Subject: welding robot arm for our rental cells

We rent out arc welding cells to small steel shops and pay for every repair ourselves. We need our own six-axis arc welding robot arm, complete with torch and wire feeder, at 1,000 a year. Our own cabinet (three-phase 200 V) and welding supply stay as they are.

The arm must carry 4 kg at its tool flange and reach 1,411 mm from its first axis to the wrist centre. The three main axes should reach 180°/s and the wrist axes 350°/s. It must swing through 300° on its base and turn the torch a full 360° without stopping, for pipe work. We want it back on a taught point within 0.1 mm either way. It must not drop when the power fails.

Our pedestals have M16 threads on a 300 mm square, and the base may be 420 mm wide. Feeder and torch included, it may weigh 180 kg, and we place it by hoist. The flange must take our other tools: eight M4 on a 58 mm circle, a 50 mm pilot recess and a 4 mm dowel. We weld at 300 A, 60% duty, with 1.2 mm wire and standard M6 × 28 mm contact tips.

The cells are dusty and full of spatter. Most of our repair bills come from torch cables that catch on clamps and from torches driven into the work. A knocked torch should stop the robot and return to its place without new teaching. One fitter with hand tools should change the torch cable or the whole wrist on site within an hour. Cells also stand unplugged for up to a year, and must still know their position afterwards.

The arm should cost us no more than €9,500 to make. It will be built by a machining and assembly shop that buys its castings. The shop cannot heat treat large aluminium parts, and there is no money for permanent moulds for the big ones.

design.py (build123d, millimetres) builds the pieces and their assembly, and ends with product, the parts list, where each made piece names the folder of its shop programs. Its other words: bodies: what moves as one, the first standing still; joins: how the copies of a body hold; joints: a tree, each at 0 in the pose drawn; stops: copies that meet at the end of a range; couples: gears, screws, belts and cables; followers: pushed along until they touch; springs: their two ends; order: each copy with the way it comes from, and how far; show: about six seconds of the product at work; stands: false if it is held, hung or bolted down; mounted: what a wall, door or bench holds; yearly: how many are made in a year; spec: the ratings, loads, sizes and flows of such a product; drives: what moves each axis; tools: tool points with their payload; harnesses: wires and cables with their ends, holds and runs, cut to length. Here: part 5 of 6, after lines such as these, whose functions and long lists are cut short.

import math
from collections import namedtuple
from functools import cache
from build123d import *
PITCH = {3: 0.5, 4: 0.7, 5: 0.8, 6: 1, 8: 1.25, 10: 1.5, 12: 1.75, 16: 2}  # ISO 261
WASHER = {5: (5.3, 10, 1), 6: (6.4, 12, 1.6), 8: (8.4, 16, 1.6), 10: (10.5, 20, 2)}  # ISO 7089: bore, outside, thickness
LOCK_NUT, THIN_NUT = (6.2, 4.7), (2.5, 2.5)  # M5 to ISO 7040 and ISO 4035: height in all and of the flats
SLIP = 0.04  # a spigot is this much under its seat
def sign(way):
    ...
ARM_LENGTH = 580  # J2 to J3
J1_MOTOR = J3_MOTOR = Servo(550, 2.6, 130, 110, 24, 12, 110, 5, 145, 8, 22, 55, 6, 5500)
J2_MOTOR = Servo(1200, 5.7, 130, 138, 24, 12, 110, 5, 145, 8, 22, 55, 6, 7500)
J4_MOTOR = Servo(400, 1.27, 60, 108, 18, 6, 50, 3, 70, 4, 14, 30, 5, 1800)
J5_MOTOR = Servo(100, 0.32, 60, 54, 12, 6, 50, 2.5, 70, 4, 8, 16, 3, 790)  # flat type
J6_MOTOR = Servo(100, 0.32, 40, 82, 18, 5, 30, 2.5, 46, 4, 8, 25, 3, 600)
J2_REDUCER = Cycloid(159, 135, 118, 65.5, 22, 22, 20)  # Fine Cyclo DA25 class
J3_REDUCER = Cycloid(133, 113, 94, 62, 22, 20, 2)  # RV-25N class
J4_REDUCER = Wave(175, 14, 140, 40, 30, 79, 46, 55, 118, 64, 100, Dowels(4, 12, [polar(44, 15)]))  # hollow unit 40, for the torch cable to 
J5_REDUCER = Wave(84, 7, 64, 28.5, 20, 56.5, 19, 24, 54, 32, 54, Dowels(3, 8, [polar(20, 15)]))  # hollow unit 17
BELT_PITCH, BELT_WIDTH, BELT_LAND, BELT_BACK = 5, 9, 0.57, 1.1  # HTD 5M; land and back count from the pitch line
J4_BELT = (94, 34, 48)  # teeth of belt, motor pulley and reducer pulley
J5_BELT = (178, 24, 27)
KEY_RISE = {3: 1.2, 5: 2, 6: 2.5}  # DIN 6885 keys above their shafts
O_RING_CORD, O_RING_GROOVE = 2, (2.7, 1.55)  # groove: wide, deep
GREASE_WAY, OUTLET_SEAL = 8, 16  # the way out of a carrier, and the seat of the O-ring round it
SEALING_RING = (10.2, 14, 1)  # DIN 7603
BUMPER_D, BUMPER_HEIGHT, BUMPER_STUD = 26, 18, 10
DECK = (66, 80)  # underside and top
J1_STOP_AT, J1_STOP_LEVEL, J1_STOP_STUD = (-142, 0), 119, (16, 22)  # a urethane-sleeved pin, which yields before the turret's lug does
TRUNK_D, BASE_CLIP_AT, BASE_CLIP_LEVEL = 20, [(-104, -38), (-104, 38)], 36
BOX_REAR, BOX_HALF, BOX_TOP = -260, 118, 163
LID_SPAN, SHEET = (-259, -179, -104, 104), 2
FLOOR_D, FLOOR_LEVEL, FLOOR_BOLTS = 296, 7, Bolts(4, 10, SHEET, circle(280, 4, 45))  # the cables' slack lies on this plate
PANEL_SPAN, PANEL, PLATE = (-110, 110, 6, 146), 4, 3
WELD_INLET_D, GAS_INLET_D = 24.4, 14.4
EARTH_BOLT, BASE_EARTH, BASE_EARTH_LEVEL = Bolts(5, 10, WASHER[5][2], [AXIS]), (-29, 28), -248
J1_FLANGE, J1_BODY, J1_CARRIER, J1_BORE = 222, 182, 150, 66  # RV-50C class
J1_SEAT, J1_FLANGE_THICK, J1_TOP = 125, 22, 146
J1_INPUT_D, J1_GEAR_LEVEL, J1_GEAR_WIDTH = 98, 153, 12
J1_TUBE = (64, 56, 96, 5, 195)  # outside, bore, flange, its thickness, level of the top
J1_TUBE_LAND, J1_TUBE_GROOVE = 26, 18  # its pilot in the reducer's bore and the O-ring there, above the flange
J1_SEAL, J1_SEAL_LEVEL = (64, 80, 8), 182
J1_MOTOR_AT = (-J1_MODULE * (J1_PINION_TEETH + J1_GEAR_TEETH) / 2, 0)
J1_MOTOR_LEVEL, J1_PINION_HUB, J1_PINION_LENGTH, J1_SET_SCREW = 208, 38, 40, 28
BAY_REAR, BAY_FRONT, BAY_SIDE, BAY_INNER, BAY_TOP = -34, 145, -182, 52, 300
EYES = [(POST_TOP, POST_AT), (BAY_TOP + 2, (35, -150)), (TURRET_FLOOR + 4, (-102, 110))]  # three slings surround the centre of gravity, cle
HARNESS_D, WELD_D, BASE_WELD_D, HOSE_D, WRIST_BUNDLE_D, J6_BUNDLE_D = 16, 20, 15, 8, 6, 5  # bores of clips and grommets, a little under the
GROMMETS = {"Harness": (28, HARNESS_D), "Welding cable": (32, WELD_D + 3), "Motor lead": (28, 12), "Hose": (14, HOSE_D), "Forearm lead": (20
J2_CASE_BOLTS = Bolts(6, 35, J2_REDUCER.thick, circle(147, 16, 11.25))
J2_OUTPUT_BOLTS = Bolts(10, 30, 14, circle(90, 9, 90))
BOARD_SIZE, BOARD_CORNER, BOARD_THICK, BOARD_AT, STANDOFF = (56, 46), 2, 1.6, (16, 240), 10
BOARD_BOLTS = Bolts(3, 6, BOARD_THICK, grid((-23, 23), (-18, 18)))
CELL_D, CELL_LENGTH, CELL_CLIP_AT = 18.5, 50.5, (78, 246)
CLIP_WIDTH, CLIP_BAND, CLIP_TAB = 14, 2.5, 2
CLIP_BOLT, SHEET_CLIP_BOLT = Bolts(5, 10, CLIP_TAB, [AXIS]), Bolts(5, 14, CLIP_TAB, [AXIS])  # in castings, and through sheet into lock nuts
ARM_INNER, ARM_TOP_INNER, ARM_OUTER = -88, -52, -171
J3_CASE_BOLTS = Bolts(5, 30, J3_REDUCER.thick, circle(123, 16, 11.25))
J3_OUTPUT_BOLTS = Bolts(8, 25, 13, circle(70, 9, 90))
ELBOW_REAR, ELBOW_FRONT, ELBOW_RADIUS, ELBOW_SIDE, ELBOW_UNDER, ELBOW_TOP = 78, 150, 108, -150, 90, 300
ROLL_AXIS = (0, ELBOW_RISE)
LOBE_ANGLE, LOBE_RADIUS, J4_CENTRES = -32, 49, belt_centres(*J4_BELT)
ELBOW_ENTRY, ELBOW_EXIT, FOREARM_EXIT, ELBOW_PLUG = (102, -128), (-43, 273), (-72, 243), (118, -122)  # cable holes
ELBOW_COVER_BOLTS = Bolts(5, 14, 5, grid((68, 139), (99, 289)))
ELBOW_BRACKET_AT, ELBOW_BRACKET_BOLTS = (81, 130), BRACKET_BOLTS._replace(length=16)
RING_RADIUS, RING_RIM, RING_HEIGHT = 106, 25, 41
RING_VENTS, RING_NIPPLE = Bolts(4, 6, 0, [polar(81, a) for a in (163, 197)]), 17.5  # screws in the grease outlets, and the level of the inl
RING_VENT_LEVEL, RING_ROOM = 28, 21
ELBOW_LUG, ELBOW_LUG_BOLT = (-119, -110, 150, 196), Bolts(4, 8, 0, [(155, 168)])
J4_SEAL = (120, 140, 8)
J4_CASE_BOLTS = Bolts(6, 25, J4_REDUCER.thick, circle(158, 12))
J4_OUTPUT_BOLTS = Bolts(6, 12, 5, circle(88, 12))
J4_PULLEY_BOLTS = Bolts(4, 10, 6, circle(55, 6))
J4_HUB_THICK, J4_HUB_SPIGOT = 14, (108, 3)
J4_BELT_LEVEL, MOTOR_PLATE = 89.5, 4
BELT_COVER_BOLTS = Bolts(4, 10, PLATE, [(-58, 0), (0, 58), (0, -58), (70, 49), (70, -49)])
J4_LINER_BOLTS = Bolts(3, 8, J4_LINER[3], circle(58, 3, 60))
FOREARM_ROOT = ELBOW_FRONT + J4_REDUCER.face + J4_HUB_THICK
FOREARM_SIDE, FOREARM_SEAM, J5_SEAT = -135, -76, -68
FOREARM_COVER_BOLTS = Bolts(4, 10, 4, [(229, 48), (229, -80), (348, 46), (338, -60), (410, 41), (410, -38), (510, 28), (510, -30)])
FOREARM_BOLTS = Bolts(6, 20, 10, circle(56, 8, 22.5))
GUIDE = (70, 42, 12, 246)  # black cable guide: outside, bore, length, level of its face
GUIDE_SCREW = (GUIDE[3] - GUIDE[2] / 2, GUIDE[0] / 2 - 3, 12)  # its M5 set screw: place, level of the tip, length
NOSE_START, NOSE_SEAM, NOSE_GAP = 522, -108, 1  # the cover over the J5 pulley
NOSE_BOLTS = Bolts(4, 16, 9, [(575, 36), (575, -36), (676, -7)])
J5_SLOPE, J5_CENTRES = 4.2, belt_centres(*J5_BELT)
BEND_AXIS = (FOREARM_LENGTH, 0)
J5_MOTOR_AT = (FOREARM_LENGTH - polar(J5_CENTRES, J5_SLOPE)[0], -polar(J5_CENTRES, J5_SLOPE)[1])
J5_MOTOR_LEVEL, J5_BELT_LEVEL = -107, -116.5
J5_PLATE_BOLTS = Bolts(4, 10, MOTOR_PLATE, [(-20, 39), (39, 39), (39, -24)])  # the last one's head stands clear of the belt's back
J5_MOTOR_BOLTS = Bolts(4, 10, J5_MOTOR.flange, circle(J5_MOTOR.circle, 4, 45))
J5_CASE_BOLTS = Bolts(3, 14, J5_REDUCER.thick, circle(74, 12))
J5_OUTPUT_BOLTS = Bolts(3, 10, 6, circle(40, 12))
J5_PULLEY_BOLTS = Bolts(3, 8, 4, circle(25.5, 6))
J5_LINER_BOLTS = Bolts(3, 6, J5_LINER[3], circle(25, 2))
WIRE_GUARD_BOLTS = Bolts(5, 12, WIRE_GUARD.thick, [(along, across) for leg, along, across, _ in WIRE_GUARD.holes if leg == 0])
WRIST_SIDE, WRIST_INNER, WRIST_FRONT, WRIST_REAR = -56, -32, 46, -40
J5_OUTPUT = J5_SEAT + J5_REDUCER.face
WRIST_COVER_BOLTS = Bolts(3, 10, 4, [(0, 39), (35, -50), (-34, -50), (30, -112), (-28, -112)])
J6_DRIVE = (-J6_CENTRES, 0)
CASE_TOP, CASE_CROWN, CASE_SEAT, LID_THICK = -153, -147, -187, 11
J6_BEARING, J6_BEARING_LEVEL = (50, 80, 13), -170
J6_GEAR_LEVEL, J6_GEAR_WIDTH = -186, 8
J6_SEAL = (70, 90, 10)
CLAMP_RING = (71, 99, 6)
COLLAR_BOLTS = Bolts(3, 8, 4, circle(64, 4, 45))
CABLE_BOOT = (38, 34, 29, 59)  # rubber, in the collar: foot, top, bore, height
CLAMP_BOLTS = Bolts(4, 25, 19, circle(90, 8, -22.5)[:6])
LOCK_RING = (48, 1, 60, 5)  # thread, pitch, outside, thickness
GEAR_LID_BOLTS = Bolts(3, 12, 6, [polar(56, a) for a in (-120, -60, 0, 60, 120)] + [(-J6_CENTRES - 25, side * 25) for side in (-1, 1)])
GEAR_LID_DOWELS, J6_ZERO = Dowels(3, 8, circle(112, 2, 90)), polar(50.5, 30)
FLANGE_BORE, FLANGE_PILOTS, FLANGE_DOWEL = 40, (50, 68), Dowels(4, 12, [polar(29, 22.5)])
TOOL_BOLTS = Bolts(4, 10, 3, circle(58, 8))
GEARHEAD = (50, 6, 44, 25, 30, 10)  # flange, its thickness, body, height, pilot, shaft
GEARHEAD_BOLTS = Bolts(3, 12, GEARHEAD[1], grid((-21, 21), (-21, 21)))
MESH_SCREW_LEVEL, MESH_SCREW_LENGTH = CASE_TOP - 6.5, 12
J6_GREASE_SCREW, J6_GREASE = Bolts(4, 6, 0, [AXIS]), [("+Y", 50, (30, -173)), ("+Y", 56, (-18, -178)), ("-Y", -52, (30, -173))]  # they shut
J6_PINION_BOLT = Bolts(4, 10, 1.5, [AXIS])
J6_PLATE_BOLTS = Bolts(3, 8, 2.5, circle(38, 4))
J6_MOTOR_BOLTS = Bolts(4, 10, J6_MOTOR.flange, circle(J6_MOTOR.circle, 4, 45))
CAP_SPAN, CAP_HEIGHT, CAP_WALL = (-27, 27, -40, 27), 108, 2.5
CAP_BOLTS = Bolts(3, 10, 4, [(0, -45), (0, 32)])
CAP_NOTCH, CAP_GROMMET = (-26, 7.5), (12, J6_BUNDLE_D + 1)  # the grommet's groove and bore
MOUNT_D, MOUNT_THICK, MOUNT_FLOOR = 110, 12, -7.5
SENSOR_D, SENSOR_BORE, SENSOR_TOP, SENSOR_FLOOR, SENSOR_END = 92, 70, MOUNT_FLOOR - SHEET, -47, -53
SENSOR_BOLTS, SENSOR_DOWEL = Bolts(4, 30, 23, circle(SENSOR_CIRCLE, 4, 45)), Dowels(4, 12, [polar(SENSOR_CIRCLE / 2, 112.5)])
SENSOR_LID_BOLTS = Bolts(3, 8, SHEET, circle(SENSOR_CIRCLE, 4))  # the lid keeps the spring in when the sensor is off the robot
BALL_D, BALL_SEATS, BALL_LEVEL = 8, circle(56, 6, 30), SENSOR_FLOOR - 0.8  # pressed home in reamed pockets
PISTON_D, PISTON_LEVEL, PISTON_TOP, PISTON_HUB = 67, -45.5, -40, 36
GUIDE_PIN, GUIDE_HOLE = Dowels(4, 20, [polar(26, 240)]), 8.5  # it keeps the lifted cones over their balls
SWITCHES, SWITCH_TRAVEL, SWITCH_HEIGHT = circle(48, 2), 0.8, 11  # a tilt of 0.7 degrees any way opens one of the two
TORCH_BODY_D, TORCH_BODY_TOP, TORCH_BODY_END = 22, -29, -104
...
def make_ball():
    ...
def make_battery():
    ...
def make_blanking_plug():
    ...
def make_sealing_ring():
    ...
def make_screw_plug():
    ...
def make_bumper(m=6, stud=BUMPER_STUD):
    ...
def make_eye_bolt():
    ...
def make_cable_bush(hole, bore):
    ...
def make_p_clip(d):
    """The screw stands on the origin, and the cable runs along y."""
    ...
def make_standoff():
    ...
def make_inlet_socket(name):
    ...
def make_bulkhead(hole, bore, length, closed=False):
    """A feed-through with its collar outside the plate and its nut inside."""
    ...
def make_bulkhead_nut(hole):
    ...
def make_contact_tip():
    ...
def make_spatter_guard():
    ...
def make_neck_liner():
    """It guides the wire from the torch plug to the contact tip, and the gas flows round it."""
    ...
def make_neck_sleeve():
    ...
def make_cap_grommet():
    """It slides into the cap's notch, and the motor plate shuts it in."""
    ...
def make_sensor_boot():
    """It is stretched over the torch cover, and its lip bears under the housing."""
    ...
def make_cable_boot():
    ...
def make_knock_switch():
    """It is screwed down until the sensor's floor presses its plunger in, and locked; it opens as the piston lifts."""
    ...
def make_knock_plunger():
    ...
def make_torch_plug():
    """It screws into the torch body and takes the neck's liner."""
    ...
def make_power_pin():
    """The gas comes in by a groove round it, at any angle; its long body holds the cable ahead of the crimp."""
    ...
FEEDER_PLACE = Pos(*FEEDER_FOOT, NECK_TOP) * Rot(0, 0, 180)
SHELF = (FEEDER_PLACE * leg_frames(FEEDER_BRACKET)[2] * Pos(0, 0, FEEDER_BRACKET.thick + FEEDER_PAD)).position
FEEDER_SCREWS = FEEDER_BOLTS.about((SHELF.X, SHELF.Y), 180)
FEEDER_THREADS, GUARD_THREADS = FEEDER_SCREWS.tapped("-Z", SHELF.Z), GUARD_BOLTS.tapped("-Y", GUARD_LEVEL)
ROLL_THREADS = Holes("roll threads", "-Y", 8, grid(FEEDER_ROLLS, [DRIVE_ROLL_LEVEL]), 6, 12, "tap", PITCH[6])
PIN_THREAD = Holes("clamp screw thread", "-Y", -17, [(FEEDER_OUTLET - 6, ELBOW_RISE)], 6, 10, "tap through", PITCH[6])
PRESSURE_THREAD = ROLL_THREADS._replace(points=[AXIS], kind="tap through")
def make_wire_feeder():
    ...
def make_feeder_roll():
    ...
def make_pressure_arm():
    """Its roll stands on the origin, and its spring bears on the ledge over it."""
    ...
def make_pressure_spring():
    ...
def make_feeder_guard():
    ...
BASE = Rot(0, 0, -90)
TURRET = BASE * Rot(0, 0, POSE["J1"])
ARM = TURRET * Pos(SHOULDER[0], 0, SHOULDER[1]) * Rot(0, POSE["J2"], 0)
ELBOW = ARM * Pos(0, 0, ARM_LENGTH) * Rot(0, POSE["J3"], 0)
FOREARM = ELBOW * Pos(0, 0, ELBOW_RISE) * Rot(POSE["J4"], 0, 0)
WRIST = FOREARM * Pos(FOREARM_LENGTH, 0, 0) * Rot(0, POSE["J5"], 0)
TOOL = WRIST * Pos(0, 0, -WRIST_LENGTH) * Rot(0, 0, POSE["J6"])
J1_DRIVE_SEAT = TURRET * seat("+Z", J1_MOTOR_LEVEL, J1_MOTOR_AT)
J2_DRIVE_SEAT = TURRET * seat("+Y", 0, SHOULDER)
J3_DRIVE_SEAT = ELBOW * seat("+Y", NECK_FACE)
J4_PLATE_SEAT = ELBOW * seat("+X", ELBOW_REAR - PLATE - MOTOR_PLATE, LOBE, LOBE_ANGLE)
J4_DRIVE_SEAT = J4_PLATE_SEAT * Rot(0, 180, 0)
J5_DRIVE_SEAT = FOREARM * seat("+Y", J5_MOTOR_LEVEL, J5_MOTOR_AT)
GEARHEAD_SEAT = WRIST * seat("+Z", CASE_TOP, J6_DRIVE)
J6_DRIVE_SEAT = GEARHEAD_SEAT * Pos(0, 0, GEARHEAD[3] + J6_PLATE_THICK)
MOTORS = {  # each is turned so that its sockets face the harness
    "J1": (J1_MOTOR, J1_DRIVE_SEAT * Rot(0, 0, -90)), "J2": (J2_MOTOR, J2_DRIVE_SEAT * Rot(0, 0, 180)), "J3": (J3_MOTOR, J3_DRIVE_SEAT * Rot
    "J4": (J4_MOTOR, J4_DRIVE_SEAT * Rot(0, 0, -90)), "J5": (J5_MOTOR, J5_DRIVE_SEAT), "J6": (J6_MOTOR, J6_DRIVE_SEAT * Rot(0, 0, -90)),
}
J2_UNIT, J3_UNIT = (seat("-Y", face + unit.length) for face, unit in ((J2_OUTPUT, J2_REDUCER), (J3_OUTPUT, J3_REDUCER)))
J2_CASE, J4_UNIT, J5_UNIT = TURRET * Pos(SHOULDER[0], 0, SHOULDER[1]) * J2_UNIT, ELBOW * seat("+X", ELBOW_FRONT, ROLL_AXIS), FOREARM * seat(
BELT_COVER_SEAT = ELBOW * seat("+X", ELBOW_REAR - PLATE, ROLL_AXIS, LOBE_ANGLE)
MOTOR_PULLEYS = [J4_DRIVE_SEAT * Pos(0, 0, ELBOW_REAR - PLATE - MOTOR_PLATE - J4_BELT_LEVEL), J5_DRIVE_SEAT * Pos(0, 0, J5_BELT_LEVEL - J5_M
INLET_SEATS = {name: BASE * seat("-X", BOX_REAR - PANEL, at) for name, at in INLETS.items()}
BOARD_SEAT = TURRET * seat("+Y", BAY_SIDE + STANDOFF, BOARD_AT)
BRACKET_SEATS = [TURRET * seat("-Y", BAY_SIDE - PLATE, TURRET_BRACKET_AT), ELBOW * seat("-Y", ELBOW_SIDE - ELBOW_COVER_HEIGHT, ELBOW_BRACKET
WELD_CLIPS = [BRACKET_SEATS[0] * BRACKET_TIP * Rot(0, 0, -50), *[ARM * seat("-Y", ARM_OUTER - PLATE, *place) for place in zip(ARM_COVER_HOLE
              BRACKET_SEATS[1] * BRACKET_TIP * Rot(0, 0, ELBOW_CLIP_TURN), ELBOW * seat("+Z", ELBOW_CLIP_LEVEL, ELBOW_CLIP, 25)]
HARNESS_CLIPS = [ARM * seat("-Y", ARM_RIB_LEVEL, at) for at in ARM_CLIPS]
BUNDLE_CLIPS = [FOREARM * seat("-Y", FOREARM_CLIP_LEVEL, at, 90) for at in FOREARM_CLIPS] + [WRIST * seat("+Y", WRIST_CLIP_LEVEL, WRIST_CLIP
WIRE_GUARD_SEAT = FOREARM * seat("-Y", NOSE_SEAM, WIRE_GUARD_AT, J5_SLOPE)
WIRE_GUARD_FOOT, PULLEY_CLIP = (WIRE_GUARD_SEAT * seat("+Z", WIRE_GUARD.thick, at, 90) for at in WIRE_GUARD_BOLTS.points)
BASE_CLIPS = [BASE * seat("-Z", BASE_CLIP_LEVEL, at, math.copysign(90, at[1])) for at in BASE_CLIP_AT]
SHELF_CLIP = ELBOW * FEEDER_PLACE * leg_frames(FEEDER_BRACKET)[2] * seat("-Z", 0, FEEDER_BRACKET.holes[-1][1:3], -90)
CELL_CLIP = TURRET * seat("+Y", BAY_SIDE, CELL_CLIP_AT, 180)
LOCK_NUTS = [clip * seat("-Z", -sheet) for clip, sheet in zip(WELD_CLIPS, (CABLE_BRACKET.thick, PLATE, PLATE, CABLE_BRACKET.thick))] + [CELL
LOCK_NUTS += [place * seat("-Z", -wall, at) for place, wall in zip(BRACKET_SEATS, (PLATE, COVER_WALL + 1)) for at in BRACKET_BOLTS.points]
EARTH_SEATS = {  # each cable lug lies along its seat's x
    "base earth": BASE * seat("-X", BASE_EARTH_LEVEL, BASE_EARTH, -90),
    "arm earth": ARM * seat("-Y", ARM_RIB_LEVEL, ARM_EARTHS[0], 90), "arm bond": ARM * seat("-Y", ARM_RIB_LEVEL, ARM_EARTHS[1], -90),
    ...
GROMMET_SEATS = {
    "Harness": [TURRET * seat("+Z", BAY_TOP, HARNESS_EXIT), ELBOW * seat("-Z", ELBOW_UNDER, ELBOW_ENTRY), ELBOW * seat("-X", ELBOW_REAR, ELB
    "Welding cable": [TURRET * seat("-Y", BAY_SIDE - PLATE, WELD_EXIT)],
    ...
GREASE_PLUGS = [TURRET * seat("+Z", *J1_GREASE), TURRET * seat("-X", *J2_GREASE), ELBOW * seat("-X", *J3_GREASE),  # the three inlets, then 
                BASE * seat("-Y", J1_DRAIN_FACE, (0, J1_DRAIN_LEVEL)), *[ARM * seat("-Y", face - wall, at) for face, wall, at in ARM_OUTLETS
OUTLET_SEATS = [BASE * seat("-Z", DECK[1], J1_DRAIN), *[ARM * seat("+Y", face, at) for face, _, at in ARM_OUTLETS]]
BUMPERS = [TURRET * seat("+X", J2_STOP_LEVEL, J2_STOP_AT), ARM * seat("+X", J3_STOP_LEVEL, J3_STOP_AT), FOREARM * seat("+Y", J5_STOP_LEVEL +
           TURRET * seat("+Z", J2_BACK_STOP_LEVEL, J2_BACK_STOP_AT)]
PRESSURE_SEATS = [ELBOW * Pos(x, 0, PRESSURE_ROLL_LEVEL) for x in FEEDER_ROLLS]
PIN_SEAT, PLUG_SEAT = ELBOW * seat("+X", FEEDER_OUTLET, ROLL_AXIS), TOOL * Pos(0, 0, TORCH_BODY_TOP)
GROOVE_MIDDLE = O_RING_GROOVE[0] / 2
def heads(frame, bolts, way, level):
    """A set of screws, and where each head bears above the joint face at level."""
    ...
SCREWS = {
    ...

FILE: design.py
    "J4 liner screw": heads(BELT_COVER_SEAT, J4_LINER_BOLTS, "-Z", 0),
    "Belt cover screw": heads(BELT_COVER_SEAT, BELT_COVER_BOLTS, "-Z", PLATE),
    "Elbow cover screw": heads(ELBOW, ELBOW_COVER_BOLTS, "-Y", ELBOW_SIDE),
    "Elbow bracket screw": heads(BRACKET_SEATS[1], ELBOW_BRACKET_BOLTS, "+Z", 0),
    "Feeder bracket screw": heads(ELBOW * FEEDER_PLACE, FEEDER_BRACKET_BOLTS, "+Z", 0),
    "Feeder screw": heads(ELBOW, FEEDER_SCREWS, "-Z", SHELF.Z),
    "J4 output screw": heads(FOREARM, J4_OUTPUT_BOLTS, "+X", FOREARM_ROOT - J4_HUB_THICK),
    "Forearm screw": heads(FOREARM, FOREARM_BOLTS, "+X", FOREARM_ROOT),
    "Forearm cover screw": heads(FOREARM, FOREARM_COVER_BOLTS, "-Y", FOREARM_SIDE),
    "J5 case screw": heads(J5_UNIT, J5_CASE_BOLTS, "+Z", 0),
    "J5 pulley screw": heads(J5_UNIT, J5_PULLEY_BOLTS, "-Z", J5_INPUT_END - J5_SEAT),
    "J5 plate screw": heads(FOREARM, J5_PLATE_BOLTS.about(J5_MOTOR_AT), "-Y", J5_MOTOR_LEVEL),
    "J5 motor screw": heads(J5_DRIVE_SEAT, J5_MOTOR_BOLTS, "+Z", 0),
    "J5 output screw": heads(WRIST, J5_OUTPUT_BOLTS, "+Y", J5_OUTPUT),
    "Wrist cover screw": heads(WRIST, WRIST_COVER_BOLTS, "+Y", WRIST_INNER),
    "Clamp ring screw": heads(WRIST, CLAMP_BOLTS, "+Z", J6_BEARING_LEVEL),
    "Gear lid screw": heads(WRIST, GEAR_LID_BOLTS, "-Z", CASE_SEAT),
    "Gearhead screw": heads(GEARHEAD_SEAT, GEARHEAD_BOLTS, "+Z", 0),
    "J6 pinion screw": heads(GEARHEAD_SEAT, J6_PINION_BOLT, "-Z", J6_GEAR_LEVEL - CASE_TOP),
    "J6 plate screw": heads(GEARHEAD_SEAT, J6_PLATE_BOLTS, "+Z", GEARHEAD[3]),
    "J6 motor screw": heads(J6_DRIVE_SEAT, J6_MOTOR_BOLTS, "+Z", 0),
    "Motor cap screw": heads(J6_DRIVE_SEAT, CAP_BOLTS, "+Z", 0),
    "Tool screw": heads(TOOL, TOOL_BOLTS, "-Z", 0),
    "Sensor screw": heads(TOOL, SENSOR_BOLTS, "-Z", MOUNT_FLOOR),
    "Sensor lid screw": heads(TOOL, SENSOR_LID_BOLTS, "+Z", SENSOR_TOP),
    "Guard screw": heads(ELBOW, GUARD_BOLTS, "-Y", GUARD_LEVEL),
    "Ring vent screw": heads(J4_UNIT, RING_VENTS, "+Z", RING_VENT_LEVEL),
    "Elbow lug screw": heads(ELBOW, ELBOW_LUG_BOLT, "-Y", ELBOW_LUG[0]),
    "Clip screw": (CLIP_BOLT, [clip * Pos(0, 0, CLIP_TAB) for clip in HARNESS_CLIPS + BUNDLE_CLIPS + BASE_CLIPS + WELD_CLIPS[4:]]),
    "Clip bolt": (SHEET_CLIP_BOLT, [clip * Pos(0, 0, CLIP_TAB) for clip in WELD_CLIPS[:4]] + [CELL_CLIP * seat("-Z", -PLATE)]),
    "Feeder clip screw": heads(SHELF_CLIP, SHELF_CLIP_BOLT, "+Z", 0),
    "Earth screw": (EARTH_BOLT, [place * Pos(0, 0, EARTH_BOLT.grip) for place in EARTH_SEATS.values()]),
    "Nose cover screw": heads(FOREARM, NOSE_BOLTS, "-Y", NOSE_SEAM),
    "Wire guard screw": (WIRE_GUARD_BOLTS, [WIRE_GUARD_FOOT, PULLEY_CLIP * Pos(0, 0, CLIP_TAB)]),
    "Grease screw": (J6_GREASE_SCREW, [WRIST * seat(*port) for port in J6_GREASE]),
    "J5 liner screw": heads(WRIST, J5_LINER_BOLTS, "+Y", J5_OUTPUT + J5_OUTPUT_BOLTS.grip),
    "Collar screw": heads(WRIST, COLLAR_BOLTS, "+Z", CASE_CROWN),
}


def screws(name):
    bolts, places = SCREWS[name]
    return [place * make_screw(bolts.m, bolts.length) for place in places]


def dowels(frame, pins, way, level):
    """A set of pins whose middles lie at level."""
    return [frame * seat(way, level, at) * Pos(0, 0, -pins.length / 2) * make_dowel(pins.d, pins.length) for at in pins.points]


def washers(name):
    bolts, places = SCREWS[name]
    return [place * Pos(0, 0, -WASHER[bolts.m][2]) * make_washer(bolts.m) for place in places]


if __name__ == "__main__":
    assembly = Compound(children=[
        BASE * make_base(),  # Base-1
        BASE * Pos(0, 0, BOX_TOP) * make_base_lid(),  # Base lid-1
        BASE * Pos(0, 0, FLOOR_LEVEL - SHEET) * make_floor_plate(),  # Floor plate-1
        BASE * seat("+X", BOX_REAR - PANEL) * make_connector_plate(),  # Connector plate-1
        INLET_SEATS["power"] * make_inlet_socket("power"),  # Power inlet-1
        INLET_SEATS["signal"] * make_inlet_socket("signal"),  # Signal inlet-1
        INLET_SEATS["weld"] * make_bulkhead(WELD_INLET_D, 13, 26, closed=True),  # Welding inlet-1
        INLET_SEATS["weld"] * seat("-Z", -PANEL) * make_bulkhead_nut(WELD_INLET_D),  # Welding inlet nut-1
        INLET_SEATS["gas"] * make_bulkhead(GAS_INLET_D, 5, 20),  # Gas inlet-1
        INLET_SEATS["gas"] * seat("-Z", -PANEL) * make_bulkhead_nut(GAS_INLET_D),  # Gas inlet nut-1
        BASE * make_j1_carrier(),  # J1 reducer carrier-1
        BASE * Pos(0, 0, DECK[0]) * make_j1_tube(),  # J1 tube-1
        BASE * seat("-Z", J1_TUBE[4]) * make_j1_liner(),  # J1 liner-1
        BASE * seat("+Z", J1_STOP_LEVEL, J1_STOP_AT) * make_bumper(*J1_STOP_STUD),  # J1 stop-1

        BASE * Pos(0, 0, DECK[0] + J1_TUBE_GROOVE + GROOVE_MIDDLE) * make_o_ring(J1_BORE),  # Tube O-ring-1
        TURRET * make_turret(),  # Turret-1
        TURRET * make_j1_case(),  # J1 reducer case-1
        TURRET * make_j1_input(),  # J1 reducer input-1
        TURRET * Pos(0, 0, J1_SEAT + 8 + GROOVE_MIDDLE) * make_o_ring(J1_BODY),  # J1 O-ring-1
        TURRET * seat("-Z", J1_SEAL_LEVEL + J1_SEAL[2]) * make_lip_seal(*J1_SEAL),  # J1 seal-1
        TURRET * Pos(0, 0, J1_GEAR_LEVEL) * make_j1_gear(),  # J1 gear-1
        TURRET * seat("+Z", J1_GEAR_LEVEL - 1, J1_MOTOR_AT) * make_j1_pinion(),  # J1 pinion-1
        TURRET * seat("+X", J1_MOTOR_AT[0] + J1_MOTOR.shaft / 2 + KEY_RISE[6] + 6, (0, J1_GEAR_LEVEL - 1 + J1_SET_SCREW)) * make_set_screw(6, 6),  # Pinion set screw-1
        MOTORS["J1"][1] * make_servo_case(J1_MOTOR),  # J1 motor-1
        J1_DRIVE_SEAT * make_servo_rotor(J1_MOTOR),  # J1 rotor-1
        J1_DRIVE_SEAT * make_servo_brake(J1_MOTOR),  # J1 brake-1
        J1_DRIVE_SEAT * make_servo_encoder(J1_MOTOR),  # J1 encoder-1
        MOTORS["J2"][1] * make_servo_case(J2_MOTOR),  # J2 motor-1
        J2_DRIVE_SEAT * make_servo_rotor(J2_MOTOR),  # J2 rotor-1
        J2_DRIVE_SEAT * make_servo_brake(J2_MOTOR),  # J2 brake-1
        J2_DRIVE_SEAT * make_servo_encoder(J2_MOTOR),  # J2 encoder-1
        MOTORS["J3"][1] * make_servo_case(J3_MOTOR),  # J3 motor-1
        J3_DRIVE_SEAT * make_servo_rotor(J3_MOTOR),  # J3 rotor-1
        J3_DRIVE_SEAT * make_servo_brake(J3_MOTOR),  # J3 brake-1
        J3_DRIVE_SEAT * make_servo_encoder(J3_MOTOR),  # J3 encoder-1
        MOTORS["J4"][1] * make_servo_case(J4_MOTOR),  # J4 motor-1
        J4_DRIVE_SEAT * make_servo_rotor(J4_MOTOR),  # J4 rotor-1
        J4_DRIVE_SEAT * make_servo_brake(J4_MOTOR),  # J4 brake-1
        J4_DRIVE_SEAT * make_servo_encoder(J4_MOTOR),  # J4 encoder-1
        MOTORS["J5"][1] * make_servo_case(J5_MOTOR),  # J5 motor-1
        J5_DRIVE_SEAT * make_servo_rotor(J5_MOTOR),  # J5 rotor-1
        J5_DRIVE_SEAT * make_servo_brake(J5_MOTOR),  # J5 brake-1
        J5_DRIVE_SEAT * make_servo_encoder(J5_MOTOR),  # J5 encoder-1
        MOTORS["J6"][1] * make_servo_case(J6_MOTOR),  # J6 motor-1
        J6_DRIVE_SEAT * make_servo_rotor(J6_MOTOR),  # J6 rotor-1
        J6_DRIVE_SEAT * make_servo_brake(J6_MOTOR),  # J6 brake-1
        J6_DRIVE_SEAT * make_servo_encoder(J6_MOTOR),  # J6 encoder-1
        *[place * Pos(0, 0, -1 - GROOVE_MIDDLE) * make_o_ring(J1_MOTOR.pilot) for place in (J1_DRIVE_SEAT, J2_DRIVE_SEAT, J3_DRIVE_SEAT)],  # Motor O-ring
        J2_CASE * make_cycloid_case(J2_REDUCER, J2_CASE_BOLTS),  # J2 reducer case-1
        J2_CASE * make_cycloid_input(J2_REDUCER),  # J2 reducer input-1
        J2_CASE * Pos(0, 0, 12 + GROOVE_MIDDLE) * make_o_ring(J2_REDUCER.body),  # J2 O-ring-1
        TURRET * seat("-Y", BAY_SIDE) * make_bay_cover(),  # Bay cover-1
        *[BOARD_SEAT * Pos(*at, -STANDOFF) * make_standoff() for at in BOARD_BOLTS.points],  # Standoff
        BOARD_SEAT * make_battery_board(),  # Battery board-1
        CELL_CLIP * make_p_clip(CELL_D),  # Battery clip-1
        CELL_CLIP * clip_loop(CELL_D) * make_battery(),  # Battery-1
        *[TURRET * seat("+Z", *eye) * make_eye_bolt() for eye in EYES],  # Eye bolt
        ARM * make_lower_arm(),  # Lower arm-1
        ARM * J2_UNIT * make_cycloid_carrier(J2_REDUCER, J2_OUTPUT_BOLTS),  # J2 reducer carrier-1
        ARM * Pos(0, 0, ARM_LENGTH) * J3_UNIT * make_cycloid_carrier(J3_REDUCER, J3_OUTPUT_BOLTS),  # J3 reducer carrier-1
        ARM * seat("-Y", ARM_OUTER) * make_arm_cover(),  # Arm cover-1
        ELBOW * make_elbow_housing(),  # Elbow housing-1
        ELBOW * J3_UNIT * make_cycloid_case(J3_REDUCER, J3_CASE_BOLTS),  # J3 reducer case-1
        ELBOW * J3_UNIT * make_cycloid_input(J3_REDUCER),  # J3 reducer input-1
        ELBOW * J3_UNIT * Pos(0, 0, 12 + GROOVE_MIDDLE) * make_o_ring(J3_REDUCER.body),  # J3 O-ring-1
        ELBOW * Pos(0, ELBOW_SIDE, 0) * make_elbow_cover(),  # Elbow cover-1
        ELBOW * seat("+Z", ELBOW_TOP, ELBOW_PLUG) * make_blanking_plug(),  # Blanking plug-1
        J4_UNIT * make_wave_housing(J4_REDUCER, J4_CASE_BOLTS),  # J4 reducer case-1
        J4_UNIT * make_wave_input(J4_REDUCER, J4_PULLEY_BOLTS),  # J4 reducer input-1
        J4_UNIT * make_j4_ring(),  # J4 ring-1
        J4_UNIT * seat("+X", RING_RADIUS, (0, RING_NIPPLE)) * make_grease_nipple(),  # Grease nipple-1
        J4_UNIT * seat("-Z", RING_HEIGHT - 2) * make_lip_seal(*J4_SEAL),  # J4 seal-1
        ELBOW * seat("-X", J4_INPUT_END, ROLL_AXIS) * make_j4_pulley(),  # J4 pulley-1
        MOTOR_PULLEYS[0] * make_motor_pulley(J4_BELT[1], J4_MOTOR),  # J4 motor pulley-1
        ELBOW * seat("+X", J4_BELT_LEVEL, ROLL_AXIS, LOBE_ANGLE) * make_belt(*J4_BELT),  # J4 belt-1
        BELT_COVER_SEAT * make_belt_cover(),  # Belt cover-1
        BELT_COVER_SEAT * make_j4_liner(),  # J4 liner-1
        J4_PLATE_SEAT * Pos(0, 0, MOTOR_PLATE) * make_motor_spacer(),  # Motor spacer-1
        J4_PLATE_SEAT * make_j4_motor_plate(),  # J4 motor plate-1
        ELBOW * FEEDER_PLACE * make_feeder_bracket(),  # Feeder bracket-1
        ELBOW * make_wire_feeder(),  # Wire feeder-1
        ELBOW * FEEDER_PLACE * leg_frames(FEEDER_BRACKET)[2] * Pos(0, 0, FEEDER_BRACKET.thick) * make_feeder_pad(),  # Feeder pad-1
        *[ELBOW * seat("-Z", SHELF.Z - FEEDER_PAD - FEEDER_BRACKET.thick, at) * make_feeder_insulator() for at in FEEDER_SCREWS.points],  # Feeder insulator
        *[ELBOW * seat("-Y", 8, (x, z)) * make_feeder_roll() for z in (DRIVE_ROLL_LEVEL, PRESSURE_ROLL_LEVEL) for x in FEEDER_ROLLS],  # Feeder roll
        *[place * make_pressure_arm() for place in PRESSURE_SEATS],  # Pressure arm
        *[ELBOW * Pos(x, -3, PRESSURE_SPRING[0]) * make_pressure_spring() for x in FEEDER_ROLLS],  # Pressure spring
        ELBOW * make_feeder_guard(),  # Feeder guard-1
        PIN_SEAT * make_power_pin(),  # Power pin-1
        ELBOW * seat("-Y", -(POWER_PIN[0] - SLIP) / 2 - PIN_SCREW, PIN_THREAD.points[0]) * make_set_screw(6, PIN_SCREW),  # Pin set screw-1
        FOREARM * seat("+X", ELBOW_FRONT) * make_wave_output(J4_REDUCER, J4_OUTPUT_BOLTS),  # J4 reducer output-1
        FOREARM * seat("+X", FOREARM_ROOT - J4_HUB_THICK) * make_j4_hub(),  # J4 hub-1
        FOREARM * make_forearm(),  # Forearm-1
        FOREARM * Pos(0, FOREARM_SIDE, 0) * make_forearm_cover(),  # Forearm cover-1
        FOREARM * seat("+X", GUIDE[3] - GUIDE[2]) * make_cable_guide(),  # Cable guide-1
        FOREARM * seat("+Y", sum(GUIDE_SCREW[1:]), (GUIDE_SCREW[0], 0)) * make_set_screw(5, GUIDE_SCREW[2]),  # Guide set screw-1
        FOREARM * make_nose_cover(),  # Nose cover-1
        WIRE_GUARD_SEAT * make_wire_guard(),  # Wire guard-1
        WIRE_GUARD_SEAT * WIRE_GUARD_TIP * make_bell_mouth(),  # Bell mouth-1
        J5_UNIT * make_wave_housing(J5_REDUCER, J5_CASE_BOLTS),  # J5 reducer case-1
        J5_UNIT * make_wave_input(J5_REDUCER, J5_PULLEY_BOLTS),  # J5 reducer input-1
        FOREARM * seat("-Y", J5_INPUT_END, BEND_AXIS) * make_j5_pulley(),  # J5 pulley-1
        MOTOR_PULLEYS[1] * make_motor_pulley(J5_BELT[1], J5_MOTOR),  # J5 motor pulley-1
        *[pulley * seat("+X", m.shaft / 2 + KEY_RISE[m.key] + 6) * make_set_screw(4, 6) for pulley, m in zip(MOTOR_PULLEYS, (J4_MOTOR, J5_MOTOR))],  # Pulley set screw
        FOREARM * seat("-Y", J5_BELT_LEVEL, BEND_AXIS, 180 + J5_SLOPE) * make_belt(*J5_BELT),  # J5 belt-1
        FOREARM * seat("-Y", J5_MOTOR_LEVEL, J5_MOTOR_AT) * make_j5_motor_plate(),  # J5 motor plate-1
        WRIST * make_wrist_body(),  # Wrist body-1
        WRIST * seat("+Y", J5_SEAT, turn=-30) * make_wave_output(J5_REDUCER, J5_OUTPUT_BOLTS),  # J5 reducer output-1
        WRIST * seat("-Y", J5_OUTPUT + J5_OUTPUT_BOLTS.grip) * make_j5_liner(),  # J5 liner-1
        WRIST * Pos(0, WRIST_INNER, 0) * make_wrist_cover(),  # Wrist cover-1
        WRIST * Pos(0, 0, CASE_CROWN) * make_cable_collar(),  # Cable collar-1
        WRIST * Pos(0, 0, CASE_CROWN) * make_cable_boot(),  # Cable boot-1
        WRIST * Pos(0, 0, J6_BEARING_LEVEL) * make_bearing_ring(True),  # J6 bearing outer ring-1
        WRIST * Pos(0, 0, J6_BEARING_LEVEL - CLAMP_RING[2]) * make_clamp_ring(),  # Clamp ring-1
        WRIST * Pos(0, 0, CASE_SEAT - LID_THICK) * make_gear_lid(),  # Gear lid-1
        WRIST * Pos(0, 0, CASE_SEAT - J6_SEAL[2]) * make_lip_seal(*J6_SEAL),  # J6 seal-1
        GEARHEAD_SEAT * make_gearhead_case(),  # J6 reducer case-1
        GEARHEAD_SEAT * make_gearhead_output(),  # J6 reducer output-1
        GEARHEAD_SEAT * make_gearhead_input(),  # J6 reducer input-1
        WRIST * seat("-X", MESH_SCREW_END, (0, MESH_SCREW_LEVEL)) * make_set_screw(4, MESH_SCREW_LENGTH),  # Mesh set screw-1
        WRIST * seat("+Z", J6_GEAR_LEVEL, J6_DRIVE) * make_j6_pinion(),  # J6 pinion-1
        WRIST * seat("-Z", J6_GEAR_LEVEL, J6_DRIVE) * make_end_washer(),  # End washer-1
        GEARHEAD_SEAT * Pos(0, 0, GEARHEAD[3]) * make_j6_motor_plate(),  # J6 motor plate-1
        J6_DRIVE_SEAT * make_motor_cap(),  # Motor cap-1
        TOOL * make_hollow_flange(),  # Hollow flange-1
        TOOL * Pos(0, 0, RACE_LOW) * make_bearing_ring(False),  # J6 bearing inner ring-1
        TOOL * Pos(0, 0, RACE_HIGH) * make_lock_ring(),  # Lock ring-1
        *dowels(TOOL, FLANGE_DOWEL, "+Z", 0),  # Dowel
        *dowels(TOOL, SENSOR_DOWEL, "+Z", SENSOR_TOP),  # Sensor dowel
        *dowels(TOOL, GUIDE_PIN, "+Z", SENSOR_END + GUIDE_PIN.length / 2),  # Guide pin
        *dowels(TOOL, NECK_PINS, "+Z", TORCH_BODY_END),  # Neck pin
        *dowels(FOREARM, J4_REDUCER.dowel, "+X", FOREARM_ROOT - J4_HUB_THICK),  # J4 dowel
        *dowels(WRIST, J5_REDUCER.dowel, "+Y", J5_OUTPUT),  # J5 dowel
        *dowels(WRIST, GEAR_LID_DOWELS, "+Z", CASE_SEAT),  # Gear lid dowel
        TOOL * make_torch_mount(),  # Torch mount-1
        TOOL * make_sensor_housing(),  # Sensor housing-1
        TOOL * Pos(0, 0, SENSOR_TOP) * make_sensor_lid(),  # Sensor lid-1
        *[TOOL * Pos(*at, BALL_LEVEL) * make_ball() for at in BALL_SEATS],  # Sensor ball
        TOOL * Pos(0, 0, PISTON_TOP) * make_sensor_spring(),  # Sensor spring-1
        TOOL * make_sensor_piston(),  # Sensor piston-1
        *[TOOL * Pos(*at) * make_knock_switch() for at in SWITCHES],  # Knock switch
        *[TOOL * Pos(*at) * make_knock_plunger() for at in SWITCHES],  # Knock plunger
        *[TOOL * Pos(*at, PISTON_TOP) * make_nut(*THIN_NUT) for at in SWITCHES],  # Switch nut
        *[TOOL * seat(way, sign(way) * TORCH_KEY_FOOT, (0, TORCH_KEY_LEVEL)) * make_dowel(TORCH_KEY[0] - 0.03, TORCH_KEY[1]) for way in ("+Y", "-Y")],  # Torch key
        TOOL * make_insulating_bush(),  # Insulating bush-1
        TOOL * make_torch_body(),  # Torch body-1
        PLUG_SEAT * make_torch_plug(),  # Torch plug-1
        TOOL * make_body_nut(),  # Body nut-1
        TOOL * make_torch_cover(),  # Torch cover-1
        TOOL * make_sensor_boot(),  # Sensor boot-1
        TOOL * make_neck_nut(),  # Neck nut-1
        TOOL * make_nut_grip(),  # Nut grip-1
        TOOL * Pos(0, 0, (NECK_START + NECK_FLOOR) / 2) * make_face_o_ring(CONDUCTOR_D),  # Neck O-ring-1
        TOOL * make_neck_collar(),  # Neck collar-1
        TOOL * make_neck_liner(),  # Neck liner-1
        TOOL * make_torch_neck(),  # Torch neck-1
        TOOL * make_neck_sleeve(),  # Neck sleeve-1
        TOOL * make_neck_jacket(),  # Neck jacket-1
        TOOL * NECK_END * make_neck_end(),  # Neck end-1
        TOOL * NECK_END * make_tip_holder(),  # Tip holder-1
        TOOL * NECK_END * Pos(0, 0, TIP_HOLDER_LENGTH) * make_contact_tip(),  # Contact tip-1
        TOOL * NECK_END * make_nozzle_insulator(),  # Nozzle insulator-1
        TOOL * NECK_END * make_nozzle_insert(),  # Nozzle insert-1
        TOOL * NECK_END * Pos(0, 0, INSULATOR_END) * make_spatter_guard(),  # Spatter guard-1
        TOOL * NECK_END * make_gas_nozzle(),  # Gas nozzle-1
        *[place * make_cable_bracket() for place in BRACKET_SEATS],  # Cable bracket
        *[place * make_p_clip(WELD_D) for place in WELD_CLIPS],  # Welding cable clip
        BASE_CLIPS[1] * make_p_clip(BASE_WELD_D),  # Welding lead clip-1
        *[place * make_p_clip(HARNESS_D) for place in HARNESS_CLIPS],  # Harness clip
        BASE_CLIPS[0] * make_p_clip(TRUNK_D),  # Base clip-1
        SHELF_CLIP * make_p_clip(SHELF_BUNDLE_D),  # Feeder clip-1
        BUNDLE_CLIPS[0] * make_p_clip(WRIST_BUNDLE_D),  # Forearm clip-1
        *[place * make_p_clip(J6_BUNDLE_D) for place in (*BUNDLE_CLIPS[1:], PULLEY_CLIP)],  # Wrist clip
        *[place * make_cable_bush(*GROMMETS["Harness"]) for place in GROMMET_SEATS["Harness"]],  # Harness grommet
        *[place * make_cable_bush(*GROMMETS["Welding cable"]) for place in GROMMET_SEATS["Welding cable"]],  # Welding cable grommet
        *[place * make_cable_bush(*GROMMETS["Motor lead"]) for place in GROMMET_SEATS["Motor lead"]],  # Motor lead grommet
        *[place * make_cable_bush(*GROMMETS["Hose"]) for place in GROMMET_SEATS["Hose"]],  # Hose grommet
        *[place * make_cable_bush(*GROMMETS["Forearm lead"]) for place in GROMMET_SEATS["Forearm lead"]],  # Forearm lead grommet
        J6_DRIVE_SEAT * seat("+X", CAP_SPAN[1], CAP_NOTCH) * make_cap_grommet(),  # Cap grommet-1
        *[place * make_sealing_ring() for place in GREASE_PLUGS],  # Sealing ring
        *[place * Pos(0, 0, SEALING_RING[2]) * make_screw_plug() for place in GREASE_PLUGS],  # Grease plug
        *[place * Pos(0, 0, -O_RING_GROOVE[1] / 2) * make_face_o_ring(OUTLET_SEAL) for place in OUTLET_SEATS],  # Outlet O-ring
        ELBOW * seat("+X", ELBOW_FRONT - 1, LOBE_PLUG) * make_screw_plug(),  # Gauge plug-1
        *[place * make_bumper() for place in BUMPERS],  # Bumper
        *screws("Base lid screw"),  # Base lid screw
        *screws("Floor plate screw"),  # Floor plate screw
        *screws("Connector plate screw"),  # Connector plate screw
        *screws("Inlet screw"),  # Inlet screw
        *screws("J1 carrier screw"),  # J1 carrier screw
        *screws("J1 tube screw"),  # J1 tube screw
        *screws("J1 case screw"),  # J1 case screw
        *screws("J1 gear screw"),  # J1 gear screw
        *screws("J1 motor screw"),  # J1 motor screw
        *screws("J2 case screw"),  # J2 case screw
        *screws("J2 motor screw"),  # J2 motor screw
        *screws("Bay cover screw"),  # Bay cover screw
        *screws("Board screw"),  # Board screw
        *screws("Turret bracket screw"),  # Turret bracket screw
        *screws("J2 output screw"),  # J2 output screw
        *screws("J3 output screw"),  # J3 output screw
        *screws("Arm cover screw"),  # Arm cover screw
        *screws("J3 case screw"),  # J3 case screw
        *screws("J3 motor screw"),  # J3 motor screw
        *screws("J4 case screw"),  # J4 case screw
        *screws("J4 ring screw"),  # J4 ring screw
        *screws("J4 pulley screw"),  # J4 pulley screw
        *screws("J4 plate screw"),  # J4 plate screw
        *screws("J4 motor screw"),  # J4 motor screw
        *screws("J4 liner screw"),  # J4 liner screw
        *screws("Belt cover screw"),  # Belt cover screw
        *screws("Elbow cover screw"),  # Elbow cover screw
        *screws("Elbow bracket screw"),  # Elbow bracket screw
        *screws("Feeder bracket screw"),  # Feeder bracket screw
        *screws("Feeder screw"),  # Feeder screw
        *screws("J4 output screw"),  # J4 output screw
        *screws("Forearm screw"),  # Forearm screw
        *screws("Forearm cover screw"),  # Forearm cover screw

        *screws("J5 case screw"),  # J5 case screw
        *screws("J5 pulley screw"),  # J5 pulley screw
        *screws("J5 plate screw"),  # J5 plate screw
        *screws("J5 motor screw"),  # J5 motor screw
        *screws("J5 output screw"),  # J5 output screw
        *screws("Wrist cover screw"),  # Wrist cover screw
        *screws("Clamp ring screw"),  # Clamp ring screw
        *screws("Gear lid screw"),  # Gear lid screw
        *screws("Gearhead screw"),  # Gearhead screw
        *screws("J6 pinion screw"),  # J6 pinion screw
        *screws("J6 plate screw"),  # J6 plate screw
        *screws("J6 motor screw"),  # J6 motor screw
        *screws("Motor cap screw"),  # Motor cap screw
        *screws("Tool screw"),  # Tool screw
        *screws("Sensor screw"),  # Sensor screw
        *screws("Sensor lid screw"),  # Sensor lid screw
        *screws("Guard screw"),  # Guard screw
        *screws("Ring vent screw"),  # Ring vent screw
        *screws("Elbow lug screw"),  # Elbow lug screw
        *screws("Clip screw"),  # Clip screw
        *screws("Clip bolt"),  # Clip bolt
        *screws("Feeder clip screw"),  # Feeder clip screw
        *screws("Earth screw"),  # Earth screw
        *screws("Nose cover screw"),  # Nose cover screw
        *screws("Wire guard screw"),  # Wire guard screw
        *screws("Grease screw"),  # Grease screw
        *screws("J5 liner screw"),  # J5 liner screw
        *screws("Collar screw"),  # Collar screw
        *washers("J2 output screw"),  # J2 output washer
        *washers("J3 output screw"),  # J3 output washer
        *washers("Feeder screw"),  # Feeder washer
        *[SHELF_CLIP * Pos(0, 0, CLIP_TAB + n * WASHER[5][2]) * make_washer(5) for n in range(2)],  # Feeder clip washer
        *washers("Earth screw"),  # Earth washer
        *[place * make_nut(*LOCK_NUT) for place in LOCK_NUTS],  # Lock nut
    ])


# ---------------------------------------------------------------- pieces
IVORY, BLACK = "#ebe9d8 paint", "black paint"


def xyz(frame, *at):
    """A point of a link, in the product's frame."""
    return [round(v, 3) for v in (frame * Pos(*at or (0, 0, 0))).position]


def toward(frame, way="+Z"):
    return [round(v, 6) for v in (frame * Pos(direction(way))).position - frame.position]


def ones(*names):
    return [f"{name}-1" for name in names]


def some(name, *numbers):
    return [f"{name}-{n}" for n in numbers]


def sets(*names):
    return [f"{name}-{n + 1}" for name in names for n in range(len(SCREWS[name][1]))]


def under(*names):
    """The washers of these screws."""
    return [copy.replace("screw", "washer") for copy in sets(*names)]


def thread(male, d, pitch, z0, z1):
    return {"male": male, "d": d, "pitch": pitch, "from": [0, 0, z0], "to": [0, 0, z1]}


def tapped(*features):
    return [{"male": False, "d": f.d, "pitch": f.pitch, "from": list(point(f.way, f.level, at)), "to": list(point(f.way, f.level - sign(f.way) * f.depth, at))} for f in features for at in f.points]


def bought(name, material, finish, grams, threads=()):
    return {"bought": name, "material": material, "finish": finish, "grams": grams, **({"threads": list(threads)} if threads else {})}


# Lower arm, elbow housing, forearm and wrist body bear class 12.9 screws, and come from the foundry in T6: 8 h at 540 C, hot water, 4 h at 155 C, 75 HB at least
MADE = {
    ("cast iron", IVORY): ["Base", "Turret"],
    ("aluminium A356", IVORY): ["Lower arm", "Elbow housing", "Forearm", "Wrist body", "Elbow cover", "Forearm cover", "Nose cover", "Wrist cover", "J4 ring"],
    ("ABS", "#ebe9d8 plastic"): ["Motor cap"],
    ("steel DC01", IVORY): ["Base lid", "Floor plate", "Connector plate", "Bay cover", "Arm cover", "Belt cover", "Motor spacer"],
    ("steel DC01", "zinc steel"): ["Wire guard"],
    ("mild steel S235", IVORY): ["Feeder bracket", "Cable bracket"],
    ("mild steel S235", "zinc steel"): ["J4 motor plate", "J5 motor plate", "Sensor lid"],
    ("aluminium 6061-T6", IVORY): ["Gear lid", "J6 motor plate"],
    ("aluminium 6061-T6", "aluminium"): ["J4 pulley", "J5 pulley"],
    ("aluminium 6061-T6", "black anodised"): ["Torch mount", "Sensor housing"],
    ("alloy steel 42CrMo4", "steel"): ["J1 pinion", "J1 gear", "J6 pinion", "Hollow flange"],
    ("steel C45", "steel"): ["J1 tube", "J4 hub", "Clamp ring", "Lock ring", "Sensor piston"],
    ("acetal (POM)", "black plastic"): ["J1 liner", "J4 liner", "J5 liner", "Bell mouth", "Cable guide", "Cable collar"],
    ("phenolic laminate", "brown plastic"): ["Insulating bush", "Feeder pad", "Feeder insulator"],
    ("phenolic laminate", "black plastic"): ["Torch cover"],
    ("phenolic laminate", "white plastic"): ["Nut grip"],  # the heat-resistant grade with glass cloth
    ("PPS-GF40", "white plastic"): ["Nozzle insulator"],  # it bears 240 C
    ("brass C360", "brass"): ["Torch body", "Body nut", "Neck collar", "Neck end", "Tip holder", "Nozzle insert"],
    ("brass C360", "nickel"): ["Neck nut"],
    ("copper", "copper"): ["Torch neck"],
    ("copper", "nickel"): ["Gas nozzle"],
    ("stainless steel 304", "stainless steel"): ["Neck jacket"],
    ("spring steel", "steel"): ["Sensor spring"],
    ("FR4", "green plastic"): ["Battery board"],
}
PIECES = {name: {"folder": name.lower().replace(" ", "_"), "material": material, "finish": finish} for (material, finish), names in MADE.items() for name in names}
PIECES["Sensor housing"]["set"] = PIECES["Gas nozzle"]["set"] = True
PIECES["Hollow flange"]["threads"] = [thread(True, *LOCK_RING[:2], RACE_HIGH + LOCK_RING[3], RACE_HIGH - 1)]
PIECES["Lock ring"]["threads"] = [thread(False, *LOCK_RING[:2], LOCK_RING[3], 0)]
PIECES["Torch body"]["threads"] = [thread(True, TORCH_BODY_D, 1.5, TORCH_BODY_END, COVER_FLOOR + 3), thread(False, 16, 1.5, TORCH_BODY_TOP, TORCH_BODY_TOP - 18)]
PIECES["Tip holder"]["threads"] = [thread(False, 6, PITCH[6], TIP_HOLDER_LENGTH, TIP_HOLDER_LENGTH - 10), thread(True, HOLDER_THREAD, 1, HOLDER_START, HOLDER_STOP - 1.5)]
PIECES["Neck end"]["threads"] = [thread(False, HOLDER_THREAD, 1, HOLDER_STOP - RUN_OUT, 0), thread(True, NOZZLE_THREAD, 1, HOLDER_STOP, NOZZLE_STOP + 1.5)]
PIECES["Nozzle insert"]["threads"] = [thread(False, NOZZLE_THREAD, 1, HOLDER_STOP, NOZZLE_STOP + RUN_OUT)]
PIECES["Body nut"]["threads"] = [thread(False, TORCH_BODY_D, 1.5, COVER_FLOOR, COVER_FLOOR - 10)]
PIECES["Neck nut"]["threads"] = [thread(False, TORCH_BODY_D, 1.5, NUT_TOP, NUT_TOP - 10)]
# Screws are class 12.9; they, the set screws and the ring nuts go in with thread locker, which also seals those that reach grease; it is not listed
for name, (bolts, _) in SCREWS.items():
    PIECES[name] = {"bought": f"ISO4762 M{bolts.m}x{bolts.length}", "finish": "blackened steel"}
for name in ("J2 output", "J3 output", "Feeder", "Feeder clip", "Earth"):
    PIECES[f"{name} washer"] = {"bought": f"ISO7089 M{SCREWS[f'{name} screw'][0].m}"}
for axis, (m, _) in MOTORS.items():
    servo = f"AC servo motor {m.watts} W, 200 V, {m.torque} N m, frame {m.frame}, with 24 V brake and absolute encoder"
    for part, finish, share in (("motor", BLACK, 0.62), ("rotor", "steel", 0.2), ("brake", "steel", 0.14), ("encoder", "black plastic", 0.04)):
        PIECES[f"{axis} {part}"] = bought(servo, "steel", finish, round(share * m.grams))
REDUCERS = {
    "J1": ("hollow cycloidal reducer with main bearings, 32.54 to 1, 490 N m, bore 66", {"case": (5200, []), "carrier": (7200, [J1_CARRIER_THREADS]), "input": (600, [J1_INPUT_THREADS])}),
    "J2": ("cycloidal reducer with main bearings, 119 to 1, 567 N m", {"case": (2100, []), "carrier": (3850, [J2_OUTPUT_BOLTS.tapped("+Z", J2_REDUCER.length)]), "input": (350, [])}),
    "J3": ("cycloidal reducer with main bearings, 126 to 1, 245 N m", {"case": (1400, []), "carrier": (2180, [J3_OUTPUT_BOLTS.tapped("+Z", J3_REDUCER.length)]), "input": (220, [])}),
    "J4": ("strain wave reducer, hollow unit 40, 50 to 1, 137 N m, bore 46, gap seals on the input, 0.9 N m of drag at most",
           {"case": (5236, []), "output": (1540, [J4_OUTPUT_BOLTS.tapped("+Z", J4_REDUCER.face)]), "input": (660, [wave_input_threads(J4_REDUCER, J4_PULLEY_BOLTS)])}),
    "J5": ("strain wave reducer, hollow unit 17, 80 to 1, 22 N m, bore 19, gap seals on the input, 0.06 N m of drag at most",
           {"case": (680, []), "output": (200, [J5_OUTPUT_BOLTS.tapped("+Z", J5_REDUCER.face)]), "input": (120, [wave_input_threads(J5_REDUCER, J5_PULLEY_BOLTS)])}),
    "J6": ("strain wave gearbox, size 11, 30 to 1, 2.2 N m", {"case": (140, [GEARHEAD_THREADS]), "output": (45, [GEARHEAD_SHAFT_THREAD]), "input": (25, [])}),
}
for axis, (unit, parts) in REDUCERS.items():
    for part, (grams, features) in parts.items():
        PIECES[f"{axis} reducer {part}"] = bought(unit, "steel", "steel", grams, tapped(*features))
for axis, sizes, grams in (("J1", J1_SEAL, 25), ("J4", J4_SEAL, 60), ("J6", J6_SEAL, 35)):
    PIECES[f"{axis} seal"] = bought("radial shaft seal {} x {} x {}, NBR".format(*sizes), "rubber NBR", "black rubber", grams)
for name, bore in (("J1", J1_BODY), ("J2", J2_REDUCER.body), ("J3", J3_REDUCER.body), ("Motor", J1_MOTOR.pilot), ("Tube", J1_BORE), ("Outlet", OUTLET_SEAL)):
    PIECES[f"{name} O-ring"] = bought(f"O-ring {bore - 4} x {O_RING_CORD}, NBR", "rubber NBR", "black rubber", round(bore / 80, 1))
for axis, m, (teeth, small, _) in (("J4", J4_MOTOR, J4_BELT), ("J5", J5_MOTOR, J5_BELT)):
    PIECES[f"{axis} belt"] = bought(f"timing belt HTD {teeth * BELT_PITCH}-5M-{BELT_WIDTH}", "rubber CR", "black rubber", teeth // 6)
    PIECES[f"{axis} motor pulley"] = bought(f"timing pulley HTD 5M, {small} teeth, bore {m.shaft} with keyway" + ", one flange" * (m is J4_MOTOR), "aluminium", "aluminium", 2 * small, tapped(pulley_screw_thread(small, m)))
for name, d in (("Battery clip", CELL_D), ("Base clip", TRUNK_D), ("Feeder clip", SHELF_BUNDLE_D), ("Welding cable clip", WELD_D), ("Welding lead clip", BASE_WELD_D), ("Harness clip", HARNESS_D), ("Forearm clip", WRIST_BUNDLE_D), ("Wrist clip", J6_BUNDLE_D)):
    PIECES[name] = bought(f"rubber-lined clip DIN 3016, {int(d)} x 12, for M5", "steel", "zinc steel", 4 + int(d) // 3)
for name, (hole, bore) in GROMMETS.items():
    PIECES[f"{name} grommet"] = bought(f"split cable grommet {hole} x {bore}, ribbed", "rubber EPDM", "black rubber", hole // 6)
DOWELS = {"Dowel": FLANGE_DOWEL, "Sensor dowel": SENSOR_DOWEL, "Guide pin": GUIDE_PIN, "J4 dowel": J4_REDUCER.dowel, "J5 dowel": J5_REDUCER.dowel, "Gear lid dowel": GEAR_LID_DOWELS}
for name, pins in DOWELS.items():
    PIECES[name] = {"bought": f"ISO2338 {pins.d}x{pins.length}"}
BEARING = "crossed roller bearing 50 x 80 x 13, split outer ring, 20.9 kN, sealed"
SWITCH = "plunger limit switch M5, 24 V 20 mA, closed when pressed 0.5, stroke 2"
FEEDER = "four-roll wire feeder with sprung pressure arms, 24 V 45 W gear motor, encoder and gas valve, its wire line insulated from its frame"
PIECES |= {
    "J6 bearing outer ring": bought(BEARING, "steel", "steel", 157),
    "J6 bearing inner ring": bought(BEARING, "steel", "steel", 113),
    "Power inlet": bought("heavy-duty bulkhead socket 16 B, 250 V, modular: 4 contacts of 40 A, 20 of 16 A, 12 of 10 A, two earth terminals", "aluminium", "grey paint", 310),
    "Signal inlet": bought("heavy-duty bulkhead socket 10 B, 42 contacts, 250 V 10 A", "aluminium", "grey paint", 220),
    "Welding inlet": bought("insulated welding current panel socket 35-70, 350 A", "brass", "black plastic", 120, [thread(True, 24, 1.5, 0, -PANEL - 14)]),
    "Welding inlet nut": bought("panel nut M24 x 1.5", "PA6", "black plastic", 4, [thread(False, 24, 1.5, 0, 5)]),
    "Gas inlet": bought("bulkhead push-in fitting for 8 mm hose", "brass", "brass", 35, [thread(True, 14, 1, 0, -PANEL - 14)]),
    "Gas inlet nut": bought("panel nut M14 x 1", "brass", "brass", 8, [thread(False, 14, 1, 0, 5)]),
    "Pinion set screw": {"bought": "ISO4026 M6x6"},
    "Pulley set screw": {"bought": "ISO4026 M4x6"},
    "Pin set screw": {"bought": f"ISO4026 M6x{PIN_SCREW}"},
    "Guide set screw": {"bought": f"ISO4026 M5x{GUIDE_SCREW[2]}"},
    "Lock nut": {"bought": "ISO7040 M5"},
    "Switch nut": {"bought": "ISO4035 M5"},
    "Mesh set screw": {"bought": f"ISO4026 M4x{MESH_SCREW_LENGTH}"},
    "Torch key": bought("zirconia pin {} x {}".format(*TORCH_KEY), "ceramic", "white plastic", 0.8),
    "Neck pin": bought(f"half-length grooved pin ISO 8741, {NECK_PINS.d} x {NECK_PINS.length}", "steel", "steel", 0.2),
    "Grease nipple": bought("grease nipple DIN 71412 A M6", "steel", "zinc steel", 3, [thread(True, 6, PITCH[6], 0, -5.5)]),
    "J1 stop": bought("stop pin with urethane sleeve 26 x 18 and M16 stud", "steel", "#e3b81e plastic", 70, [thread(True, J1_STOP_STUD[0], PITCH[J1_STOP_STUD[0]], 0, -J1_STOP_STUD[1])]),
    "Sensor ball": {"bought": f"BALL {BALL_D}"},
    "End washer": bought("shaft end washer 4.3 x 16 x 1.5", "steel", "zinc steel", 2),
    "Standoff": bought("hexagon standoff M3 x 10, male and female", "brass", "brass", 2, [thread(True, 3, PITCH[3], 0, -PLATE), thread(False, 3, PITCH[3], STANDOFF, 3)]),
    "Battery": bought("lithium thionyl chloride cell ER18505, 3.6 V 4 Ah, not rechargeable, with leads", "steel", "#5a3c8c plastic", 30),
    "Eye bolt": bought("lifting eye bolt DIN 580 M10", "steel", "zinc steel", 110, [thread(True, 10, PITCH[10], 0, -17)]),
    **dict.fromkeys(("Grease plug", "Gauge plug"), bought("screw plug DIN 908 M10 x 1", "steel", "blackened steel", 7, [thread(True, 10, 1, 0, -8)])),
    "Sealing ring": bought("flat sealing ring DIN 7603 10 x 14 x 1, copper, for M10", "copper", "copper", 0.6),
    "Bumper": bought("urethane stopper 26 x 18 with M6 screw", "TPU", "#e3b81e plastic", 18, [thread(True, 6, PITCH[6], 0, -BUMPER_STUD)]),
    "Blanking plug": bought("rubber blanking plug 26", "rubber EPDM", "black rubber", 10),
    "Wire feeder": bought(FEEDER, "aluminium", BLACK, 2830, tapped(FEEDER_THREADS, ROLL_THREADS, GUARD_THREADS, PIN_THREAD)),  # the reel, its conduit and the wire belong to the welding supply
    "Pressure arm": bought(FEEDER, "aluminium", BLACK, 32, tapped(PRESSURE_THREAD)),
    "Pressure spring": bought(FEEDER, "spring steel", "steel", 3),
    "Feeder guard": bought("clear roll guard for the wire feeder", "PC", "clear", 25),
    "Feeder roll": bought(f"wire feed roll {ROLL_D} for {WIRE_D} wire, on its M6 stud", "steel", "steel", 70, [thread(True, 6, PITCH[6], 0, -10)]),
    "Contact tip": bought("MIG contact tip M6 x 28 for 1.2 wire", "copper", "copper", 9, [thread(True, 6, PITCH[6], 0, -TIP_STUD)]),
    "Spatter guard": bought("alumina ring {} x {} x {}".format(*SPATTER_GUARD), "ceramic", "white plastic", 2),
    "Neck liner": bought(f"coiled wire liner {LINER_D} x {LINER_BORE} for 1.2 wire", "steel", "steel", 16) | {"flexible": True},
    "Neck O-ring": bought(f"O-ring {CONDUCTOR_D - 4} x {O_RING_CORD}, FKM", "rubber FKM", "black rubber", 0.2),
    "Neck sleeve": bought(f"silicone-coated glass sleeving {CONDUCTOR_D} x 0.9, 4 kV", "silicone", "white plastic", 9),
    "Sensor boot": bought(f"rubber bellows boot, bore {BOOT_BORE}, one fold", "rubber CR", "black rubber", 11),
    "Cap grommet": bought("split grommet {} x {}, for a 2.5 wall".format(*CAP_GROMMET), "rubber EPDM", "black rubber", 1),
    "Cable boot": bought(f"tapered rubber cable boot {FLANGE_BORE + 1} x {CABLE_BOOT[2]}", "rubber CR", "black rubber", 17),
    "Knock switch": bought(SWITCH, "stainless steel 303", "steel", 3, [thread(True, 5, PITCH[5], PISTON_TOP + 5, PISTON_LEVEL)]),
    "Knock plunger": bought(SWITCH, "stainless steel 303", "steel", 0.2),
    "Torch plug": bought("crimp fitting M16 x 1.5 for a coaxial torch cable, 350 A, with two terminals for its control pair", "brass", "brass", 55, [thread(True, 16, 1.5, 0, -PLUG_NOSE)]),
    "Power pin": bought("power pin 16 for a coaxial torch cable, 350 A, with gas O-rings, an insulated body and a lead for its control pair", "brass", "black plastic", 90),
}
